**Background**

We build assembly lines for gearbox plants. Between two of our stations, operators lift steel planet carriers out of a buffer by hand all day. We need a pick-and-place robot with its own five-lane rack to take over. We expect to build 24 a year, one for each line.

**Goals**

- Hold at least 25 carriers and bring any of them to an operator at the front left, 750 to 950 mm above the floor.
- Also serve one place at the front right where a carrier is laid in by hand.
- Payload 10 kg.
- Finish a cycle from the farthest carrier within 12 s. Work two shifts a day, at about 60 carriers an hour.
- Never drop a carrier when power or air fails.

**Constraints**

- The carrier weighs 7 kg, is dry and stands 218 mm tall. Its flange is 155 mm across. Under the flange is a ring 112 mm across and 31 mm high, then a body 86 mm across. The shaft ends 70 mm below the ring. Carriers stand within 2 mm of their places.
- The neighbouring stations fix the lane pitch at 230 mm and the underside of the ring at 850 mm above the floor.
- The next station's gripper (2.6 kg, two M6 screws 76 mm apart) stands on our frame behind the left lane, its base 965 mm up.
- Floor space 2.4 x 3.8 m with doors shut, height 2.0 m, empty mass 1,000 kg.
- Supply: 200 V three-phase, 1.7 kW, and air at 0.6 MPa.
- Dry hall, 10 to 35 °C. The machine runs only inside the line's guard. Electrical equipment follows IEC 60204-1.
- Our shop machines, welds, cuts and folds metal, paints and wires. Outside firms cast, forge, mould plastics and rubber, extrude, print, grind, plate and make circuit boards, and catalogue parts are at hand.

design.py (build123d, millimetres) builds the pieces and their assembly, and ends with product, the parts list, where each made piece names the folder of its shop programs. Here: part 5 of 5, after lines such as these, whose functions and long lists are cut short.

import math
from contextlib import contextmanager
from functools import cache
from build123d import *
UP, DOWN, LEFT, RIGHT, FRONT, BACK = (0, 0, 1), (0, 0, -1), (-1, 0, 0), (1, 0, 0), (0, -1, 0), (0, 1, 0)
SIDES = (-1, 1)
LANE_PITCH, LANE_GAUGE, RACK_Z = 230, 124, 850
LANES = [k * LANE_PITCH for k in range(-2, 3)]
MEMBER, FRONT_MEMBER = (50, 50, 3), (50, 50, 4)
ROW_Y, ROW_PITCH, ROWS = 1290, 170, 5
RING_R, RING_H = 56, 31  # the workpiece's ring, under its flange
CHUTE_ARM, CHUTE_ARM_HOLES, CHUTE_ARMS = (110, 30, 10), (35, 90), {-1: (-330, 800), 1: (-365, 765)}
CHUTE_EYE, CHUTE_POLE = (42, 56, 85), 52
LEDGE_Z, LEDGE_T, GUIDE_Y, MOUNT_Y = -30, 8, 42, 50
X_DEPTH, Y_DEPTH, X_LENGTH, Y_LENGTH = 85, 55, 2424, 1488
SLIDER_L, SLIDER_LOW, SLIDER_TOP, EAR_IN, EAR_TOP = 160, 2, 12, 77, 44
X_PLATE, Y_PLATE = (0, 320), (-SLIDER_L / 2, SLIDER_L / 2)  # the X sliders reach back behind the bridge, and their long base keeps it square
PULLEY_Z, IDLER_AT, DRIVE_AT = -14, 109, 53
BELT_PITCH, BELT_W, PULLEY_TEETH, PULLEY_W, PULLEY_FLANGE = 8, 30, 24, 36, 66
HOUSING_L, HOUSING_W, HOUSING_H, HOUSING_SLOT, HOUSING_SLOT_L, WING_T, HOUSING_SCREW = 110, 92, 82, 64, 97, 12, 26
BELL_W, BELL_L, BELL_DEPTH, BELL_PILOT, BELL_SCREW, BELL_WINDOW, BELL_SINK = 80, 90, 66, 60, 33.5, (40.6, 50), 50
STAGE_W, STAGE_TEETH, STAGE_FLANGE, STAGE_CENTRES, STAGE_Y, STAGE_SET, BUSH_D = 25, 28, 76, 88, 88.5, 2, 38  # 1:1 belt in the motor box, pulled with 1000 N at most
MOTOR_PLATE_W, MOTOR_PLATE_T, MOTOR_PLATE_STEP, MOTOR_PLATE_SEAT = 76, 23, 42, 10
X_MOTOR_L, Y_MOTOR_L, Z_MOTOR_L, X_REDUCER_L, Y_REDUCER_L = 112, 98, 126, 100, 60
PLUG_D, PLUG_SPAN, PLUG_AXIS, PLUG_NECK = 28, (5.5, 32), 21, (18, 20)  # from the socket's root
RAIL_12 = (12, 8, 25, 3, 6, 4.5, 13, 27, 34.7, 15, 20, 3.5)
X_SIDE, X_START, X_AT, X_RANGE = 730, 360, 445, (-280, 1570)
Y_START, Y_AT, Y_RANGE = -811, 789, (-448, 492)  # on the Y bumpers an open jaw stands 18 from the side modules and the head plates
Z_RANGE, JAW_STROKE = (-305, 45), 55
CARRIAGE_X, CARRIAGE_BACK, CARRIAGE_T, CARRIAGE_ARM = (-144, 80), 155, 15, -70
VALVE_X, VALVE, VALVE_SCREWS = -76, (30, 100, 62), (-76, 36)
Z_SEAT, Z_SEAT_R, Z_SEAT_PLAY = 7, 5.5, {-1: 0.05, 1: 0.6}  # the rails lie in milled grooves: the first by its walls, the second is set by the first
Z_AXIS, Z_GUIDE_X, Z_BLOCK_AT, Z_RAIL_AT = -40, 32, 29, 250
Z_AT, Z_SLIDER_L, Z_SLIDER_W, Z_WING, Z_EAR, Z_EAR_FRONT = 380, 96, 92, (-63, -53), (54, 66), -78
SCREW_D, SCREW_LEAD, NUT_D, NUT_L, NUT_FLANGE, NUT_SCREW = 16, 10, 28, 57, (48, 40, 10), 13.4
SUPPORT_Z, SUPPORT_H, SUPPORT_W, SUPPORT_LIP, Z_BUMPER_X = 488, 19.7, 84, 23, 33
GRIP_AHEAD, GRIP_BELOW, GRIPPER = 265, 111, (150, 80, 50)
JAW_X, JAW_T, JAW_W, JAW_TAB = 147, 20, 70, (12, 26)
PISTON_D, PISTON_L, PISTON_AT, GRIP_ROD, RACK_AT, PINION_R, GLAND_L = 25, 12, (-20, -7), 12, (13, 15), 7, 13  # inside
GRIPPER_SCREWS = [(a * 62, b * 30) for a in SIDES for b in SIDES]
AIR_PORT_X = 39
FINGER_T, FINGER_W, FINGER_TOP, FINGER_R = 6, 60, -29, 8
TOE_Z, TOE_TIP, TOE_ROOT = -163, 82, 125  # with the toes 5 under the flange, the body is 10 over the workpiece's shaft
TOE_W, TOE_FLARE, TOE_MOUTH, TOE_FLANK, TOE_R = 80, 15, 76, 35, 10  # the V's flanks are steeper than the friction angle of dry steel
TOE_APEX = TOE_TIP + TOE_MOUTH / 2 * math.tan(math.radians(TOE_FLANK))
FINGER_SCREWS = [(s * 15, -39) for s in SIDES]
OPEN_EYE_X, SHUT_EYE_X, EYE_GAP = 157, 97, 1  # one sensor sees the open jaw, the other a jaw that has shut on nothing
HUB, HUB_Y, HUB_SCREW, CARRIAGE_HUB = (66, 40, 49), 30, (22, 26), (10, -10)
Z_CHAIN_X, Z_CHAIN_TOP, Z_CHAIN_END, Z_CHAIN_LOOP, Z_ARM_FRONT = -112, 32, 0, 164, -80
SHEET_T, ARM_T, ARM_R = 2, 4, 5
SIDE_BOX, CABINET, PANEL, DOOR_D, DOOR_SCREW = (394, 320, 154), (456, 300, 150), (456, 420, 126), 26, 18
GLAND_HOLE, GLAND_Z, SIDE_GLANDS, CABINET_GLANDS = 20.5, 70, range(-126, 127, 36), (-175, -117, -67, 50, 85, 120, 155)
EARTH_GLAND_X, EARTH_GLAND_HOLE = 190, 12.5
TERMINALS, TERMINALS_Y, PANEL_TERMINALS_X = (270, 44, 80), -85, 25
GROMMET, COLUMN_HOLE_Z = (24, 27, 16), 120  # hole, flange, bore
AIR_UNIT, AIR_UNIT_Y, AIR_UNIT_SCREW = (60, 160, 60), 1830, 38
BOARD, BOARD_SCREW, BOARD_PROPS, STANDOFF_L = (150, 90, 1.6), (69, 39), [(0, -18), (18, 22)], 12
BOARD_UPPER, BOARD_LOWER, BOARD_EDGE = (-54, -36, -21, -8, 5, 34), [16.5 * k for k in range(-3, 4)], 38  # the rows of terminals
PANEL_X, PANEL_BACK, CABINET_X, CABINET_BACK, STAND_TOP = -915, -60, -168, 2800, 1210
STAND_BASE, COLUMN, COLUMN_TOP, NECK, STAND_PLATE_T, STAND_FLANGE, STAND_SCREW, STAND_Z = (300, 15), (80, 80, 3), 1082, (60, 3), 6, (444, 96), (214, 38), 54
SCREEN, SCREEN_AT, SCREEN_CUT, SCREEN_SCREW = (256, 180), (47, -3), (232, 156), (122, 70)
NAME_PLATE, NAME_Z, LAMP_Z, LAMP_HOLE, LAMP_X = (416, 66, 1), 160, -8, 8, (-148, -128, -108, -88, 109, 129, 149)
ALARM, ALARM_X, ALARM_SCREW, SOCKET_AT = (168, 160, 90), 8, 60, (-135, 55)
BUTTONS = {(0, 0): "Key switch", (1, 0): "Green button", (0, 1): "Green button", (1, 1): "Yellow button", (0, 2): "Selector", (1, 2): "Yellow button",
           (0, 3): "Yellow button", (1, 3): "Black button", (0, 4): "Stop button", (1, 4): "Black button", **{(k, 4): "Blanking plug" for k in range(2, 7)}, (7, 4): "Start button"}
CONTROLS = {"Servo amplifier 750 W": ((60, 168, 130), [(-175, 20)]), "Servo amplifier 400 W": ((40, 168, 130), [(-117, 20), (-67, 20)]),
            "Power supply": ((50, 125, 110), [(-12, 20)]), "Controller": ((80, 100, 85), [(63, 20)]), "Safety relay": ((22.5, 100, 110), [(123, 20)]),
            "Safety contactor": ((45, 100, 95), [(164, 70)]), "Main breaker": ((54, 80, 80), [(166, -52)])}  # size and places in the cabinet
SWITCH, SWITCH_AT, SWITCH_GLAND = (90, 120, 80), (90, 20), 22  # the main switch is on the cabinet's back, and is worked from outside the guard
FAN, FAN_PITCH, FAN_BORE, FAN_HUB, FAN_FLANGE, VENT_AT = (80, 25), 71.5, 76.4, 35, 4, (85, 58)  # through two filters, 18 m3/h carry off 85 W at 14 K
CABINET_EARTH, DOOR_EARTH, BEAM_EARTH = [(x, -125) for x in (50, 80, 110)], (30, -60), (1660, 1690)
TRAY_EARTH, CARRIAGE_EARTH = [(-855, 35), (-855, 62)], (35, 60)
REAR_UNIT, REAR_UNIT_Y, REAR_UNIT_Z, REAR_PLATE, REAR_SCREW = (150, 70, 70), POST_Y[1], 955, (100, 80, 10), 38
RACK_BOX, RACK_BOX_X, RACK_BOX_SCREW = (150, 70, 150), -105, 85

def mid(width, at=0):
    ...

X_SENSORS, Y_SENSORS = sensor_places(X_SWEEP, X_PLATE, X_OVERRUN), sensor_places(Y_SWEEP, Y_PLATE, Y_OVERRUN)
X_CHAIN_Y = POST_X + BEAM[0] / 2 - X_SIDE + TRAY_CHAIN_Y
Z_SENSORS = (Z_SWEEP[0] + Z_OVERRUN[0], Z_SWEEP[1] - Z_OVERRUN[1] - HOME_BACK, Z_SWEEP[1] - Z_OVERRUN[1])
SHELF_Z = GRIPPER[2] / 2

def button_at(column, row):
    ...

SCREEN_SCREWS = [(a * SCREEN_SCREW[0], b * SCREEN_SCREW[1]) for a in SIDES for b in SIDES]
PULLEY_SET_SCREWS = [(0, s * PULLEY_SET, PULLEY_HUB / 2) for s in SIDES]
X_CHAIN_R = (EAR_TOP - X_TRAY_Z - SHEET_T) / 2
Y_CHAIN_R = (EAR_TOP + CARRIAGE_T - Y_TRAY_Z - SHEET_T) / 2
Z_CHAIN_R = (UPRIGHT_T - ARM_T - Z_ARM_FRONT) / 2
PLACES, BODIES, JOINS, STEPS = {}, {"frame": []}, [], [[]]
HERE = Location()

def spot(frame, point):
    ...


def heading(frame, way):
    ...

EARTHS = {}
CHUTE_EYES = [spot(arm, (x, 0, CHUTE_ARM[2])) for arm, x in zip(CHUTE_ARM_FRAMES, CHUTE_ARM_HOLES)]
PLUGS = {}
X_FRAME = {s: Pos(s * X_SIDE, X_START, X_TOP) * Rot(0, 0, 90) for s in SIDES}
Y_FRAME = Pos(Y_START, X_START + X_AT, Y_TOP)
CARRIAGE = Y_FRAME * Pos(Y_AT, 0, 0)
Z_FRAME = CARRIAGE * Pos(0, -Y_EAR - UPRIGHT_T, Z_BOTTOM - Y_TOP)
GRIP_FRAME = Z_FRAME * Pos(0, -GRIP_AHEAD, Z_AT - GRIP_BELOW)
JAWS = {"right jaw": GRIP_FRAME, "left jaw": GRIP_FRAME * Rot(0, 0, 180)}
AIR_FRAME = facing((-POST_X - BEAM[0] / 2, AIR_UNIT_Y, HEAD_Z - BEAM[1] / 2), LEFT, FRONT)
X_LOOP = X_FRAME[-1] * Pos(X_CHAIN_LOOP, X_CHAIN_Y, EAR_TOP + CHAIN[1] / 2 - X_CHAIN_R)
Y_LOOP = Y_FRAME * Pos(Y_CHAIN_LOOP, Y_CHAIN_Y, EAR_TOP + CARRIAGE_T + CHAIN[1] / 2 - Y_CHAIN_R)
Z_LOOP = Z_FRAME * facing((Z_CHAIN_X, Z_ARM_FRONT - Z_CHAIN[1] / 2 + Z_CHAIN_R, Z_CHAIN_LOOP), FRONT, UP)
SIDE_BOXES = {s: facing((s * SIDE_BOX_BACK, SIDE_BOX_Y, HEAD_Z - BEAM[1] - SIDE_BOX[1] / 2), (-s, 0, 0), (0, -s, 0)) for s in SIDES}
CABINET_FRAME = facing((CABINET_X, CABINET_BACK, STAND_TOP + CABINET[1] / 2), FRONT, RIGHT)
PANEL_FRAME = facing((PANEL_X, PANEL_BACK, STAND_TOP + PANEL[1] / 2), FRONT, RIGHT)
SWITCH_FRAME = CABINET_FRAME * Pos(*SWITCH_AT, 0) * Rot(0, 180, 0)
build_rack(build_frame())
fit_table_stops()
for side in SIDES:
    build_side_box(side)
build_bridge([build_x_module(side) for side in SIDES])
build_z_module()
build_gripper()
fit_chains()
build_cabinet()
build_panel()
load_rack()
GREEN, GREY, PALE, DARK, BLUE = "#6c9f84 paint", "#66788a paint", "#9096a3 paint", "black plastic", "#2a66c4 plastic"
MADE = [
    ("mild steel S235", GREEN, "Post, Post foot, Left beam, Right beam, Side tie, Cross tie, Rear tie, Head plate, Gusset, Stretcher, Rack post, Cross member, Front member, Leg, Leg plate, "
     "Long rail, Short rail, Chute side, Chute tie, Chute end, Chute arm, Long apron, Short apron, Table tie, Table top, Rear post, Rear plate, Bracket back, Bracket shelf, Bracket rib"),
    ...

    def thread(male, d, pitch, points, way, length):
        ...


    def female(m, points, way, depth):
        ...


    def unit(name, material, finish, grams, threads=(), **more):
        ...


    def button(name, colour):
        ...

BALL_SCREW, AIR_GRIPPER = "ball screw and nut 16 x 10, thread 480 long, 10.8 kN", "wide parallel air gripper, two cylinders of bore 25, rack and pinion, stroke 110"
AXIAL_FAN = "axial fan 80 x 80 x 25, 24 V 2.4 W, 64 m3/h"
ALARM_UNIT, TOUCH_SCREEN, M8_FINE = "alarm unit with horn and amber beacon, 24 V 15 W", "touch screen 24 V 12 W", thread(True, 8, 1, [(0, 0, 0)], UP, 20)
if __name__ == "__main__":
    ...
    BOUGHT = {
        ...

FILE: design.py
        "Motor belt": unit("high-torque timing belt 8M, 25 wide, endless, 400 long, 1400 N working tension", "rubber", "black rubber", 56, flexible=True),
        "Drive pulley": unit("timing pulley HTD 8M, 24 teeth, 30 mm belt, bore 20, keyway and two set screws", "steel", "blackened steel", 730, female(5, PULLEY_SET_SCREWS, UP, 5)),
        "Idler pulley": unit("idler pulley HTD 8M, 24 teeth, 30 mm belt, seats 42", "steel", "grey steel", 365),
        **{f"{name} pulley": unit(f"flanged pulley 8M with 28 teeth, for a 25 mm belt, with keyed taper clamping bush 1108, bore {bore}", "steel", "blackened steel", grams)
           for name, bore, grams in (("Shaft", 20, 760), ("Reducer", 16, 790))},
        "Key 6x56": unit("parallel key DIN 6885 A 6 x 6 x 56", "steel", "bright steel", 15.5), "Key 6x25": unit("parallel key DIN 6885 A 6 x 6 x 25", "steel", "bright steel", 6.7),
        "Circlip": {"bought": "shaft circlip DIN 471 20 x 1.2, groove 19 x 1.3", "material": "spring steel", "finish": "blackened spring steel", "grams": 1.308},
        "Shim ring": unit("supporting ring DIN 988 15 x 21 x 1.5", "steel", "bright steel", 2),
        "Bumper": unit("urethane bumper 15 x 15 with M4 stud", "rubber", "black rubber", 5, thread(True, 4, 0.7, [(0, 0, 0)], UP, 9)),
        "Large bumper": unit("urethane bumper 20 x 25 with M6 stud, 14 J at 10 mm", "rubber", "black rubber", 15, thread(True, 6, 1, [(0, 0, 0)], UP, 10)),
        "Levelling foot": unit("levelling foot M16, pad 80", "steel", "zinc steel", 420, thread(True, 16, 2, [(0, 0, 70)], UP, 58)),
        "X chain": unit("cable chain 20 x 50, radius 100, with strain-relief ends", "PA6-GF30", DARK, 890, flexible=True),
        "Y chain": unit("cable chain 20 x 50, radius 55, with strain-relief ends", "PA6-GF30", DARK, 680, flexible=True),
        "Z chain": unit("cable chain 15 x 50, radius 48, with strain-relief ends", "PA6-GF30", DARK, 340, flexible=True),
        "Gripper body": unit(AIR_GRIPPER, "aluminium", "anodised aluminium", 1250, female(6, [(x, y, SHELF_Z) for x, y in GRIPPER_SCREWS], UP, 12) + female(5, [(s * AIR_PORT_X, -GRIPPER[1] / 2, 0) for s in SIDES], FRONT, 6)),
        "Gripper jaw": unit(AIR_GRIPPER, "aluminium", "aluminium", 500, female(6, [(JAW_X, y, z) for y, z in FINGER_SCREWS], LEFT, JAW_TAB[0])),
        "Gripper pinion": unit(AIR_GRIPPER, "steel", "bright steel", 15),
        "Speed valve": unit("meter-out speed control elbow, M5, tube 6", "brass", "grey plastic", 15, thread(True, 5, 0.8, [(0, 0, 0)], UP, 5)),
        "Air valve": unit("double-solenoid valve 5/3 with double pilot check and silencers, 24 V 1.5 W", "aluminium", PALE, 320),
        "Sensor hub": unit("signal junction box, six ports, 24 V", "PA6-GF30", "#9fb0cf plastic", 120),
        "Jaw sensor": unit("inductive sensor M8, 24 V, 2 mm range on all metals, with angled plug", "brass", "chrome", 30, thread(True, 8, 1, [(0, 0, 52)], UP, 52)),
        "Sensor nut": unit("panel nut M8 x 1", "brass", "chrome", 3, thread(False, 8, 1, [(0, 0, 4)], UP, 4)),
        "Limit sensor": unit("flat inductive sensor, 24 V, 4 mm range on all metals", "PBT-GF30", DARK, 15),
        "Table sensor": unit("photoelectric sensor with foot, 24 V", "PBT-GF30", "grey plastic", 40),
        "Chute sensor": unit("through-beam photoelectric sensor (a pair: sender and receiver), 24 V, range 2 m, in a protective hood that swivels on a pole M8", "stainless steel", "stainless steel", 220, thread(True, 8, 1.25, [(0, 0, 0)], UP, CHUTE_ARM[2])),
        "Rear gripper": unit("wide parallel air gripper of the next station, with fingers", "aluminium", "anodised aluminium", 2600, female(6, [(s * REAR_SCREW, 0, 0) for s in SIDES], DOWN, 12)),
        "Rack box": unit("steel terminal box 150 x 150 x 70", "steel", GREY, 1100),
        "Cable gland": unit("cable gland M20 x 1.5", "PA6", DARK, 12, thread(True, 20, 1.5, [(0, 0, 0)], UP, 9)),  # thin leads take a reducing or three-hole seal, not drawn
        "Earth gland": unit("cable gland M12 x 1.5", "PA6", DARK, 4, thread(True, 12, 1.5, [(0, 0, 0)], UP, 9)),
        "Earth gland nut": unit("lock nut M12 x 1.5", "PA6", DARK, 1, thread(False, 12, 1.5, [(0, 0, 5)], UP, 5)),
        "Gland plug": unit("blanking plug M20 x 1.5", "PA6", DARK, 5, thread(True, 20, 1.5, [(0, 0, 0)], UP, 9)),
        "Gland nut": unit("lock nut M20 x 1.5", "PA6", DARK, 3, thread(False, 20, 1.5, [(0, 0, 6)], UP, 6)),
        "Grommet": unit("rubber grommet, hole 24, bore 16, wall 3", "rubber", "black rubber", 3),
        "Terminal strip": unit("terminal strip, 44 spring terminals of 4 mm2 with earth, on a raised 35 mm rail", "PA6", "grey plastic", 620),
        "Air unit": unit("air filter and regulator with gauge, pressure switch and 24 V 2 W dump valve, G1/4", "aluminium", "light grey plastic", 520),
        "Toothed washer": unit("toothed lock washer DIN 6797 A 4.3", "spring steel", "zinc steel", 0.14),
        "Earth lug": unit("crimp ring terminal M4 for 2.5 mm2", "copper", "tin", 2),
        "Fan frame": unit(AXIAL_FAN, "PBT-GF30", DARK, 44), "Fan rotor": unit(AXIAL_FAN, "PBT-GF30", DARK, 30),
        "Filter": unit("snap-on filter grille with mat for an 80 mm fan, IP54", "ABS", "light grey plastic", 30),
        "Door seal": unit("self-adhesive EPDM foam strip 10 x 3", "foam", "black foam", 7),
        "Main switch": unit("three-pole main switch 20 A in an IP65 housing, red handle on yellow, for a padlock", "PC", "light grey plastic", 420),
        "Main breaker": unit("three-pole circuit breaker, 10 A", "PA6 V0", "light grey plastic", 380),
        "Servo amplifier 750 W": unit("servo amplifier 200 V 750 W, 5.8 A, 17 A peak, safe torque off, dynamic brake, built-in regenerative resistor", "PC-ABS V0", "light grey plastic", 1400),
        "Servo amplifier 400 W": unit("servo amplifier 200 V 400 W, 2.8 A, 9 A peak, safe torque off, dynamic brake, built-in regenerative resistor, brake output", "PC-ABS V0", "light grey plastic", 1000),
        "Power supply": unit("power supply 200 V to 24 V, 5 A, fused", "aluminium", "aluminium", 600),
        "Controller": unit("three-axis motion controller, 24 V 20 W", "PC-ABS V0", "dark grey plastic", 550),
        "Safety relay": unit("two-channel safety relay with monitored reset, 24 V 2 W, four safe contacts of 6 A", "PA6 V0", "yellow plastic", 210),
        "Safety contactor": unit("two-channel safety contactor, 200 V 20 A, coil 24 V", "PC-ABS V0", "yellow plastic", 600),
        "Key switch": button("key switch", "dark grey"), "Selector": button("selector switch", "black"), "Green button": button("lit push button", "#19c874"),
        "Yellow button": button("lit push button", "#e6b422"), "Black button": button("push button", "black"), "Stop button": button("emergency stop button, two channels", "#d41e2c"),
        "Start button": button("flush push button", "white"), "Blanking plug": button("blanking plug", "dark grey"),
        "Button nut": unit("ring nut M22 x 1", "PA6", DARK, 3, thread(False, 22, 1, [(0, 0, 6)], UP, 6)),
        "Legend plate": unit("legend plate for a 22 mm button", "aluminium", "aluminium", 1),
        "White lamp": unit("signal lamp 8 mm, 24 V", "PC", "white plastic", 4, M8_FINE), "Red lamp": unit("signal lamp 8 mm, 24 V", "PC", "#8c1626 plastic", 4, M8_FINE),
        "Screen case": unit(TOUCH_SCREEN, "PC-ABS V0", "#3c3f4c plastic", 1600, female(4, [(x, y, 0) for x, y in SCREEN_SCREWS], DOWN, 7)), "Screen face": unit(TOUCH_SCREEN, "PET", "#3f7fc4 plastic", 50),
        "Alarm case": unit(ALARM_UNIT, "steel", GREY, 1400, female(5, [(s * ALARM_SCREW, 0, 0) for s in SIDES], FRONT, 10)),
        "Alarm horn": unit(ALARM_UNIT, "ABS", "#b81c34 plastic", 200), "Beacon": unit(ALARM_UNIT, "PC", "#e0600c plastic", 250),
        "Service socket": unit("covered programming socket", "ABS", "white plastic", 90, female(4, [(0, s * 35, 0) for s in SIDES], LEFT, 8)),
        "Hinge": unit("cabinet hinge 56, cranked", "steel", GREY, 90),
        "Workpiece": unit("planet carrier with shaft, the machine's work", "steel", "blackened steel", 7000, prop=True),
    }

    def lead(d, finish, *runs):
        """A cable through corner points, with round bends; each run is a body and its points."""
        corners = [(run[0], Vector(p)) for run in runs for p in run[1:]]
        legs = [b - a for (_, a), (_, b) in zip(corners, corners[1:])]
        through = [(*corners[0], legs[0])]
        room = [leg.length * (0.48 if 0 < k < len(legs) - 1 else 0.96) for k, leg in enumerate(legs)]
        for (body, p), before, after, *shares in zip(corners[1:], legs, legs[1:], room, room[1:]):
            reach = min(5 * d, *shares)
            through += [(body, p - before.normalized() * reach, before), (body, p + after.normalized() * reach, after)]
        through.append((*corners[-1], legs[-1]))
        return {"d": d, "finish": finish, "through": [[body, [round(v, 1) for v in p], [round(v, 3) for v in way.normalized()]] for body, p, way in through]}

    def on(body, frame, *points):
        return (body, *(spot(frame, p) for p in points))

    def through_chain(loop, r, y, fixed, moving, lower, upper):
        """From the fixed end of a chain round its bend to the moving end."""
        k = r * math.tan(math.pi / 8)
        return on(fixed, loop, (lower, y, -r), (-k, y, -r), (-r, y, -k)), on(moving, loop, (-r, y, k), (-k, y, r), (upper, y, r))

    def reverse(run):
        return (run[0], *run[:0:-1])

    def from_box(s, k, below, shift=0):
        """From the terminals of a side box, down through its gland k."""
        x = SIDE_GLANDS[k] + shift
        return on("frame", SIDE_BOXES[s], (x, TERMINALS_Y - TERMINALS[1] / 2, GLAND_Z), (x, -SIDE_BOX[1] / 2 - below, GLAND_Z))

    def to_plug(axis, body):
        return on(body, PLUGS[axis], (PLUG_NECK[1], 0, PLUG_AXIS))

    def from_switch(s, below):
        x, y, z = s * SWITCH_GLAND, -SWITCH[1] / 2 - 20, SWITCH[2] / 2
        return on("frame", SWITCH_FRAME, (x, y, z), (x, y - below, z))

    UNITS = [(x, y, size) for size, places in CONTROLS.values() for x, y in places]

    def from_cabinet(k, below):
        """From the unit over gland k, down through it."""
        x = CABINET_GLANDS[k]
        bottom = min(y - size[1] / 2 for at, y, size in UNITS if abs(x - at) < size[0] / 2)
        return on("frame", CABINET_FRAME, (x, bottom, GLAND_Z), (x, -CABINET[1] / 2 - below, GLAND_Z))

    def jumper(first, second, z):
        """Over the top, from one unit in the cabinet to another."""
        a, b = ((x, y + size[1] / 2, z) for x, y, size in (UNITS[first], UNITS[second]))
        return lead(3, LEAD, on("frame", CABINET_FRAME, a, (a[0], 140, z), (b[0], 140, z), b))

    def panel_wire(k, *points, door=True):
        """From the panel's terminals. The door's wires run up beside the hinges, where they twist as it opens."""
        x, step, z = PANEL_TERMINALS_X + 8 * k - 132, 3.2 * (k % 7), 60 + 3.2 * (k // 7)
        loom = [(190 + step, -40 + step, z), (190 + step, 100 + step, z), (points[0][0], 100 + step, z), (*points[0][:2], z)] if door else []
        return lead(3, LEAD, on("frame", PANEL_FRAME, (x, TERMINALS_Y + TERMINALS[1] / 2, z), (x, -40 + step, z), *loom, *points))

    def under_beam(k, gland, shift=0):
        """From the left box, and tied along the underside of the left beam."""
        x = -812 - 6 * k
        return from_box(-1, gland, 130 + 8 * k, shift), ("frame", (x + 30, 960, 640 - 6 * k), (x, 985, 800), (x, 985, 1110), (x, 1530, 1110))

    def round_rear_post(k):
        """From below the cabinet, and tied along the underside of the left beam."""
        return "frame", (-300, 2560 + 12 * k, 1075), (-760 - 12 * k, 2490, 1075), (-760 - 12 * k, 2320, 1075), (-850 - 11 * k, 2240, 1109), (-850 - 11 * k, 1720, 1109)

    def to_bridge(way, lane=None, rise=True):
        """Through the X chain and into the bridge's tray; way is the place across the chain."""
        x, y = -X_SIDE - X_CHAIN_Y - way, lane or TRAY_LANE + way
        entry = [(x, 1610, 1104)] * rise + [(x, 1610, 1251)]
        return ("frame", *entry), *through_chain(X_LOOP, X_CHAIN_R, way, "frame", "bridge", 885, 220), ("bridge", (x, y, 1451), (-840, y, 1466))

    def to_carriage(way, y):
        """Along the tray, and back into the Y chain."""
        turn = 170 - y
        return ("bridge", (turn, TRAY_LANE + way, 1466), (turn, 928 + y, 1473)), *through_chain(Y_LOOP, Y_CHAIN_R, y, "bridge", "carriage", 570, 380)

    def down_z_chain(y):
        return through_chain(Z_LOOP, Z_CHAIN_R, y, "carriage", "slider", 375, 255)

    def along_tie(s):
        """A trunk, from below the cabinet along a side tie to its box."""
        return ("frame", (CABINET_X + CABINET_GLANDS[3 + (s > 0)], 2480, 590), (s * 770, 2480, 590), (s * 775, 2330, 585), (s * 830, 2250, 577), (s * 830, 1000, 577)), reverse(from_box(s, 1, 190))

    def earth(first, second, *runs):
        a, b = (on(*EARTHS[name], (0, 19, 3), (0, 31, 3)) for name in (first, second))
        return lead(3, EARTH, a, *runs, reverse(b))

    def coil(x, y, z, r):
        return [(x + r * a, y + k, z + r * b) for k, (a, b) in enumerate(((1, 1), (1, -1), (-1, -1), (-1, 1)))]

    X_DRIVE, Y_DRIVE = (frame * Pos(length + DRIVE_AT, 0, PULLEY_Z) for frame, length in ((X_FRAME[-1], X_LENGTH), (Y_FRAME, Y_LENGTH)))
    X_MOTOR_Y, Y_MOTOR_Y = HOUSING_W / 2 + BELL_L + X_REDUCER_L + 40, HOUSING_W / 2 + MOTOR_PLATE_T - MOTOR_PLATE_SEAT - Y_REDUCER_L - 35
    BLACK, LEAD, TUBE, EARTH = "black rubber", "grey rubber", "#2f7fd0 plastic", "green and yellow plastic"
    VALVE_TOP, VALVE_SIDE, DOOR_Z = EAR_TOP + CARRIAGE_T + VALVE[2] + 12, VALVE_X + VALVE[0] / 2, PANEL[2] + 2 * SHEET_T
    HUB_SIDE, EYE_PLUG = CARRIAGE_HUB[0] - HUB[0] / 2, SHELF_Z + EYE_GAP + 69
    TRAY_LANE, SENSOR_WAYS, EARTH_WAY, AIR_WAY, SIGNAL_WAY, Z_WAY, Y_WAY = 984, (-23, -19, -15), -11, -5, 2, 10.5, 20.5
    CONTACTS = [(x + 5 * s, y, DOOR_Z - 33.5) for at, piece in BUTTONS.items() if piece != "Blanking plug" for x, y in [button_at(*at)] for s in SIDES]
    PANEL_PARTS = sorted(CONTACTS + [(x, NAME_Z + LAMP_Z, DOOR_Z - 19) for x in LAMP_X] + [(*SCREEN_AT, DOOR_Z - 42)])

    # Supplies, all from the rear cabinet:
    #   200 V three-phase, 10 A: mains cable, main switch and main breaker; behind them the power supply, and the safety contactor with the three servo amplifiers.
    #   24 V, 5 A: controller 0.8 A, screen 0.5 A, alarm 0.6 A, lamps 0.2 A, brake 0.3 A, safety relay 0.1 A, fan 0.1 A; by the trunks to the fused boards in the side boxes.
    #   24 V for the valves, 0.2 A: through a contact of the safety relay, by the safety cable to a fuse of its own on the left board.
    #   Side boxes, rack box and panel carry 24 V only.
    #   Earth: a core in each motor cable, and leads from the cabinet's studs to its door, the frame, the bridge and the carriage.
    #   Air, 0.6 MPa: dump valve, filter and regulator, a 6 mm tube through the X and Y chains to the valve, and two through the Z chain to the gripper.
    # X motor (5.1 A, 17 A peak) and encoder: 750 W amplifier, by its own 1.5 mm2 hybrid cable.
    # Y and Z motors (2.6 A, 9 A peak) and encoders: 400 W amplifiers, each by its own unbroken 1 mm2 hybrid chain cable.
    # Z brake: the brake output of its amplifier, by two cores of the Z cable.
    # The gripper valve's two coils and the dump valve: transistor outputs of the left terminal board, by the signal cable and the air unit's cable.
    # X and Y sensors and the pressure switch: inputs of the left board. Z and jaw sensors: the two hubs, the signal cable and the left terminal strip.
    # Table sensors, and the chute's sensors by the rack's box: inputs of the right board. The trunks take all of them to the controller.
    # Stop button and the door switch of the line's guard: two channels by the panel cable, the guard cable and the link to the left terminal strip, and by the
    #   safety cable to the safety relay. It opens the contactor and the amplifiers' torque-off inputs, so their dynamic brakes stop X and Y and the Z brake falls.
    #   It also cuts the valves' 24 V: the dump valve vents the air, and the gripper valve centres and locks the jaws. The controller only reads its state.
    #   The robot runs only inside that guard, which isn't drawn.
    # Leads with several cores are drawn as one, and their ties and clips are left out
    CABLES = [
        # Mains, X motor, the two trunks, safety cable, link, panel, guard
        lead(12, BLACK, from_switch(1, 1220), ("frame", (-60, 2990, 6), (300, 3020, 6))),
        lead(12, BLACK, from_switch(-1, 190), reverse(from_cabinet(6, 100))),
        lead(10, BLACK, from_cabinet(0, 110), ("frame", (-1065, 2730, 1100), (-1065, 2730, 1442)), to_plug("X", "frame")),
        *(lead(12, BLACK, from_cabinet(k, 590), *along_tie(s)) for k, s in zip((3, 4), SIDES)),
        lead(7, BLACK, from_cabinet(5, 560), ("frame", (-48, 2520, 650), (-750, 2520, 650), (-755, 2320, 585), (-812, 2240, 574), (-812, 1000, 574)), reverse(from_box(-1, 3, 180))),
        lead(9, BLACK, from_box(1, 0, 170), ("frame", (750, 541, 545), (-750, 541, 545)), reverse(from_box(-1, 2, 170))),
        lead(10, BLACK, from_box(-1, 0, 90), ("frame", (-660, 640, 640), (-680, 620, 300), (-700, 330, 135), (PANEL_X, 100, 135)),
             on("frame", PANEL_FRAME, (0, STAND_BASE[1] + COLUMN_HOLE_Z - STAND_TOP - PANEL[1] / 2, STAND_Z), (0, TERMINALS_Y - TERMINALS[1] / 2, STAND_Z))),
        lead(7, BLACK, from_box(1, 5, 130), ("frame", (780, 700, 600), (780, 700, 4), (1100, 800, 4))),
        # Table and chute sensors, the rack's box and the air unit
        lead(7, BLACK, from_box(1, 4, 110), ("frame", (700, 340, 690), (184, 340, 690), (184, 30, 765), (433, 30, 765), (433, 30, 842), (433, 94, 842))),
        lead(6, BLACK, from_box(1, 3, 80), ("frame", (680, 350, 705), (395, 340, 705), (395, 330, 842), (395, 286, 842))),
        *(lead(4, BLACK, ("frame", (x, y - 30, z + CHUTE_POLE), (x, y - 30, 690), (-250, -80, 660 - 10 * k), (-250, 25, 660 - 10 * k), (RACK_BOX_X - RACK_BOX[0] / 2, 25, 660 - 10 * k)))
          for k, (x, y, z) in enumerate(CHUTE_EYES)),
        lead(7, BLACK, from_box(1, 2, 130), ("frame", (660, 340, 670), (100, 200, 640), (RACK_BOX_X, 150, 640), (RACK_BOX_X, MEMBER[0] / 2 + RACK_BOX[1] / 2, 640))),
        lead(6, BLACK, *under_beam(0, 4), ("frame", (-812, 1760, 1110), (-905, 1790, 1090)), on("frame", AIR_FRAME, (26, -60, 25), (26, -25, 25))),
        # Y motor, Z motor, signals and air to the carriage
        lead(9, BLACK, from_cabinet(1, 135), round_rear_post(1), *to_bridge(Y_WAY), ("bridge", (690, TRAY_LANE + Y_WAY, 1466), (850, TRAY_LANE + Y_WAY, 1448)),
             ("bridge", (850, 850, 1448), (850, 850, 1586), (781, 850, 1586)), to_plug("Y", "bridge")),
        lead(8, LEAD, from_cabinet(2, 135), round_rear_post(0), *to_bridge(Z_WAY), *to_carriage(Z_WAY, -15),
             on("carriage", Z_FRAME, (10, 205, 560), (20, 60, 715), (0, -91, 715)), to_plug("Z", "carriage")),
        lead(6, LEAD, *under_beam(1, 5), *to_bridge(SIGNAL_WAY), *to_carriage(SIGNAL_WAY, -2), on("carriage", CARRIAGE, (-20, 110, 110), (0, 60, 90), (0, CARRIAGE_HUB[1] + HUB[1] / 2, 90))),
        *(lead(3, LEAD, on("carriage", CARRIAGE, (HUB_SIDE, y, 85), (VALVE_SIDE, y, 85))) for y in (-22, -10, 2)),  # two coils and their common
        lead(6, TUBE, on("frame", AIR_FRAME, (AIR_UNIT[0] / 2, 0, 30), (100, 0, 30)), *to_bridge(AIR_WAY, rise=False), *to_carriage(AIR_WAY, 10),
             on("carriage", CARRIAGE, (-10, 130, 130), (VALVE_X, 10, 190), (VALVE_X, 10, VALVE_TOP))),
        lead(10, TUBE, on("frame", AIR_FRAME, (-AIR_UNIT[0] / 2, 0, 30), (-130, 0, 30)), ("frame", (-920, 2030, 600), (-930, 2080, 5), (-1100, 2200, 5))),
        # Signals and air to the gripper; the rear gripper has its air from the next station
        lead(6, LEAD, on("carriage", CARRIAGE, (-10, -20, EAR_TOP + CARRIAGE_T + HUB[2]), (-10, -20, 150), (-40, -60, 190), (Z_CHAIN_X + 18, -103, 150)), *down_z_chain(-14),
             on("slider", GRIP_FRAME, (-20, 150, 150), (20, 90, 100), (20, 60, 70), (20, HUB_Y + 20, 70))),
        *(lead(6, TUBE, on("carriage", CARRIAGE, (VALVE_X + 7 * s, -50, VALVE_TOP), (VALVE_X + 7 * s, -50, 198), (Z_CHAIN_X + 8 + 5 * s, -103, 198), (Z_CHAIN_X - 4 + 4 * s, -103, 90)), *down_z_chain(4 - 4 * s),
               on("slider", GRIP_FRAME, (-104 + 6 * s, 135, 150), (-70, 120, 118 + 4 * s), (0, 110, 165 + 4 * s), (6 + 3 * s, -20, 80), (8 + 3 * s, -56, 20), (s * AIR_PORT_X - s * 22, -50, -8), (s * AIR_PORT_X - s * 6, -50, -8))) for s in SIDES),
        lead(4, LEAD, on("slider", GRIP_FRAME, (OPEN_EYE_X - 16, 0, EYE_PLUG), *coil(100, -4, 87, 16), (60, -6, 96), (30, -12, 80), (12, -22, 51), (12, 2, 51))),
        lead(4, LEAD, on("slider", GRIP_FRAME, (16 - SHUT_EYE_X, 0, EYE_PLUG), (-72, 10, 128), *coil(-48, 14, 116, 15), (-35, 16, 140), (-10, -10, 110), (-2, -22, 51), (-2, 2, 51))),
        *(lead(6, TUBE, ("frame", (x, REAR_UNIT_Y + REAR_UNIT[1] / 2, 1000), (x, 2500, 1000), (x, 2500, 3), (x, 3000, 3))) for x in mid(24, LANES[0])),
        # Limit and home sensors
        *(lead(3, BLACK, on("frame", X_FRAME[-1], (x + 14, 79, -7), (x + 34, 82, -7), (x + 44, 90, -60), (1365 + 5 * k, 90, -70), (1365 + 5 * k, 154, -70), (1365 + 5 * k, 154, -295)),
               *map(reverse, under_beam(5 + k, 6, 3.5 * k - 3.5)[::-1])) for k, x in enumerate(X_SENSORS)),
        *(lead(3, BLACK, *under_beam(2 + k, 7, 3.5 * k - 3.5), *to_bridge(way, 889 + 3 * k), on("bridge", Y_FRAME, (x, 84 + 3 * k, -46), (x, 80, -14))) for k, (x, way) in enumerate(zip(Y_SENSORS, SENSOR_WAYS))),
        *(lead(3, BLACK, on("carriage", Z_FRAME, (56.5, -45, z + 14), (56.5, -45, z + 26), (56, -18, z + 40), (56, -16, 570 + 4 * k), (66, 30, 560 + 4 * k)),
               on("carriage", CARRIAGE, (66, 8 * k - 20, 90), (HUB_SIDE + HUB[0], 8 * k - 20, 90))) for k, z in enumerate(Z_SENSORS)),
        # Earth
        lead(3, EARTH, on("frame", CABINET_FRAME, (139, -78, 20), (80, -78, 12)), reverse(on(*EARTHS["mains"], (0, 19, 3), (0, 31, 3)))),
        earth("to door", "door", on("frame", CABINET_FRAME, (30, -80, 40), (-20, -120, 90), (20, -120, 140))),
        earth("to frame", "frame in", on("frame", CABINET_FRAME, *((EARTH_GLAND_X, y, z) for y, z in ((-122, 20), (-115, GLAND_Z), (-285, GLAND_Z)))), round_rear_post(2), ("frame", (-886, BEAM_EARTH[1], 1105))),
        earth("frame out", "bridge in", *to_bridge(EARTH_WAY, 915, rise=False)),
        earth("bridge out", "carriage", *to_carriage(EARTH_WAY, 20), on("carriage", CARRIAGE, (CARRIAGE_EARTH[0], 143, 71))),
        # Wiring in the cabinet, the side boxes and the panel
        lead(6, LEAD, on("frame", CABINET_FRAME, (164, -12, 50), (164, 20, 50))),
        lead(3, LEAD, on("frame", CABINET_FRAME, (139, -64, 30), (-12, -64, 30), (-12, -42.5, 30))),
        *(jumper(first, second, 14 + 5 * k) for k, (first, second) in enumerate([(unit, amplifier) for unit in (4, 5, 6) for amplifier in range(3)] + [(3, 4), (3, 5), (4, 5), (5, 6)])),
        *(lead(2, colour, on("frame", CABINET_FRAME, (0, 82.5, 95 + k), (0, 138, 95 + k), (190, 138, 95 + k), (213, 138, VENT_AT[1] + k), (213, VENT_AT[0] + FAN[0] / 2 - 0.2, VENT_AT[1] + k)))
          for k, colour in ((-1.5, "red plastic"), (1.5, DARK))),
        *(lead(3, LEAD, on("frame", SIDE_BOXES[s], (x, TERMINALS_Y + TERMINALS[1] / 2, z), (x, y, z), (x, y, STANDOFF_L + BOARD[2] + 10)))
          for s in SIDES for row, y, z in ((BOARD_UPPER, BOARD_EDGE, 70), (BOARD_LOWER, -BOARD_EDGE, 50)) for x in row),
        *(panel_wire(k, point) for k, point in enumerate(PANEL_PARTS)),
        *(panel_wire(len(PANEL_PARTS) + k, (ALARM_X + x, 150, STAND_Z), (ALARM_X + x, PANEL[1] / 2, STAND_Z), door=False) for k, x in enumerate((-2, 2))),
        panel_wire(len(PANEL_PARTS) + 2, (190, -40, SOCKET_AT[1]), (190, *SOCKET_AT), (PANEL[0] / 2, *SOCKET_AT), door=False),
    ]

    def hinge(name, parent, frame, point, way):
        return {"name": name, "type": "hinge", "on": parent, "moves": name, "at": spot(frame, point), "axis": heading(frame, way)}

    def slide(name, parent, body, frame, point, way, travel):
        return {"name": name, "type": "slide", "on": parent, "moves": body, "at": spot(frame, point), "axis": way, "range": list(travel)}

    BELT_RATIO = 360 / (PULLEY_TEETH * BELT_PITCH)  # degrees a millimetre
    PINION_RATIO = math.degrees(1 / PINION_R)
    PICK = {"X": ROW_Y - spot(GRIP_FRAME, (0, 0, 0))[1], "Y": LANES[3] - spot(GRIP_FRAME, (0, 0, 0))[0]}
    PLACE = {"X": PICK["X"] - 340, "Y": PICK["Y"] - 3 * LANE_PITCH}
    AT_FLANGE, LIFT = RACK_Z + RING_H - spot(GRIP_FRAME, (0, 0, TOE_Z + FINGER_T))[2] - 0.1, 280
    SLOW_END = 20  # the last part of each descent, at 50 mm/s and with little torque
    BELOW_FLANGE, CLOSED = AT_FLANGE - 5, TOE_APEX - RING_R / math.cos(math.radians(TOE_FLANK)) - 0.9

    CARRY = Vector(PLACE["Y"] - PICK["Y"], PLACE["X"] - PICK["X"])
    CARRY_ANGLE = 0.4
    CARRY_CENTRE = Vector(LANES[3], ROW_Y, RACK_Z) + CARRY / 2 + Vector(UP).cross(CARRY) / 2 / math.tan(math.radians(CARRY_ANGLE / 2))

    product = {
        "name": "Three-axis pick-and-place gantry with lane rack",
        "yearly": 24,
        "pieces": {**{name: {"folder": name.lower().replace(" ", "_"), "material": material, "finish": finish} for material, finish, names in MADE for name in names.split(", ")}, **BOUGHT},
        "bodies": BODIES,
        "joins": JOINS,
        "joints": [
            slide("X", "frame", "bridge", X_FRAME[-1], (X_AT + sum(X_PLATE) / 2, -GUIDE_Y, 0), BACK, X_RANGE),
            slide("Y", "bridge", "carriage", CARRIAGE, (0, 0, 0), RIGHT, Y_RANGE),
            slide("Z", "carriage", "slider", Z_FRAME, (0, -Z_SEAT - RAIL_12[1], Z_AT), UP, Z_RANGE),
            slide("grip", "slider", "right jaw", GRIP_FRAME, (0, *RACK_AT), LEFT, (0, JAW_STROKE)),
            slide("left grip", "slider", "left jaw", JAWS["left jaw"], (0, *RACK_AT), RIGHT, (0, JAW_STROKE)),
            hinge("pinion", "slider", GRIP_FRAME, (0, 0, RACK_AT[1]), UP),
            hinge("X shaft", "frame", X_DRIVE, (0, 0, 0), BACK), hinge("X rotor", "frame", X_DRIVE, (0, X_MOTOR_Y, 0), BACK),
            hinge("X idler", "frame", X_FRAME[-1], (IDLER_AT, 0, PULLEY_Z), BACK),
            hinge("Y shaft", "bridge", Y_DRIVE, (0, 0, 0), BACK), hinge("Y reducer", "bridge", Y_DRIVE, (0, HOUSING_W / 2, STAGE_CENTRES), BACK),
            hinge("Y rotor", "bridge", Y_DRIVE, (0, Y_MOTOR_Y, STAGE_CENTRES), BACK), hinge("Y idler", "bridge", Y_FRAME, (IDLER_AT, 0, PULLEY_Z), BACK),
            hinge("Z screw", "carriage", Z_FRAME, (0, Z_AXIS, SUPPORT_Z), DOWN),
            {"name": "workpiece", "type": "turn-slide", "on": "frame", "moves": "workpiece", "at": spot(HERE, CARRY_CENTRE), "axis": UP, "range": {"slide": [0, LIFT], "turn": [0, CARRY_ANGLE]}, "loose": True},
        ],
        "stops": [{"joint": axis, "at": end, "between": [f"{axis} slider-1", f"{piece}-{k}"]}
                  for axis, ends, piece, bumpers in (("X", X_RANGE, "Large bumper", (2, 4)), ("Y", Y_RANGE, "Large bumper", (10, 12)), ("Z", Z_RANGE, "Bumper", (2, 1))) for k, end in zip(bumpers, ends)]
        + [{"joint": "grip", "at": end, "between": ["Gripper jaw-1", "Gripper body-1"]} for end in (0, JAW_STROKE)],
        "couples": [
            {"follows": "X shaft", "drive": "X", "ratio": BELT_RATIO, "between": ["Drive pulley-1", "Belt clamp-1"], "belt": "X belt-1"},
            {"follows": "X idler", "drive": "X shaft", "ratio": 1, "between": ["Idler pulley-1", "Drive pulley-1"], "belt": "X belt-1"},
            {"follows": "X rotor", "drive": "X shaft", "ratio": 10, "between": ["X reducer input-1", "X reducer output-1"], "unit": True},
            {"follows": "Y shaft", "drive": "Y", "ratio": BELT_RATIO, "between": ["Drive pulley-2", "Belt clamp-2"], "belt": "Y belt-1"},
            {"follows": "Y idler", "drive": "Y shaft", "ratio": 1, "between": ["Idler pulley-2", "Drive pulley-2"], "belt": "Y belt-1"},
            {"follows": "Y reducer", "drive": "Y shaft", "ratio": 1, "between": ["Reducer pulley-1", "Shaft pulley-1"], "belt": "Motor belt-1"},
            {"follows": "Y rotor", "drive": "Y reducer", "ratio": 10, "between": ["Y reducer input-1", "Y reducer output-1"], "unit": True},
            {"follows": "Z screw", "drive": "Z", "ratio": 360 / SCREW_LEAD, "between": ["Ball screw-1", "Ball nut-1"], "unit": True},
            {"follows": "pinion", "drive": "grip", "ratio": PINION_RATIO, "between": ["Gripper pinion-1", "Gripper jaw-1"], "unit": True},
            {"follows": "left grip", "drive": "pinion", "ratio": 1 / PINION_RATIO, "between": ["Gripper jaw-2", "Gripper pinion-1"], "unit": True},
        ],
        "slings": [["X chain-1", "frame", "bridge"], ["Y chain-1", "bridge", "carriage"], ["Z chain-1", "carriage", "slider"]],
        "drives": [
            {"joint": "X", "by": ["X motor case-1", "X motor rotor-1"], "rated": 740, "peak": 2200, "speed": 600},  # 2.39 N m x 10 x 0.95 on a radius of 30.6; the amplifiers hold X and Y to 600 of their 960 mm/s
            {"joint": "Y", "by": ["Y motor case-1", "Y motor rotor-1"], "rated": 390, "peak": 1150, "speed": 600},  # 1.27 N m x 10 x 0.94
            {"joint": "Z", "by": ["Z motor case-1", "Z motor rotor-1"], "rated": 700, "peak": 2100, "speed": 500, "brake": True},  # 1.27 N m on a lead of 10, x 0.9
            {"joint": "grip", "by": ["Gripper body-1", "Gripper jaw-1"], "rated": 200, "peak": 225, "speed": 110},  # 0.6 MPa on 378 mm2
        ],
        "tools": [{"on": "Gripper body-1", "at": spot(GRIP_FRAME, (0, 0, TOE_Z)), "payload_kg": 10}],
        "carries": [{"on": ["Finger-1", "Finger-2"], "newtons": 150}],  # 10 kg, and half as much again for speeding up
        "cables": CABLES,
        "order": STEPS[0],
        "show": [
            {"move": PICK, "seconds": 2.2}, {"move": {"Z": BELOW_FLANGE + SLOW_END}, "seconds": 0.9}, {"move": {"Z": BELOW_FLANGE}, "seconds": 0.6}, {"move": {"grip": CLOSED}, "seconds": 0.5}, {"move": {"Z": AT_FLANGE}, "seconds": 0.1},
            {"move": {"Z": AT_FLANGE + LIFT, "workpiece.slide": LIFT}, "seconds": 0.9}, {"move": {**PLACE, "workpiece.turn": CARRY_ANGLE}, "seconds": 1.8},
            {"move": {"Z": BELOW_FLANGE + SLOW_END, "workpiece.slide": BELOW_FLANGE + SLOW_END - AT_FLANGE}, "seconds": 0.9},
            {"move": {"Z": AT_FLANGE, "workpiece.slide": 0}, "seconds": 0.5}, {"move": {"Z": BELOW_FLANGE}, "seconds": 0.2}, {"move": {"grip": 0}, "seconds": 0.5}, {"move": {"Z": 0}, "seconds": 0.9},
            {"move": {"X": 0, "Y": 0}, "seconds": 1.4},
        ],
        "stands": False,
        # The frame stands on its levelling feet; the anchors in the post feet and stand bases aren't drawn
        "mounted": [f"Levelling foot-{k + 1}" for k in range(len(PLACES["Levelling foot"]))] + ["Stand base-1", "Stand base-2"],
        "spec": {"grams": 850000, "volts": 200, "watts": 1700},  # the mass is an estimate
    }
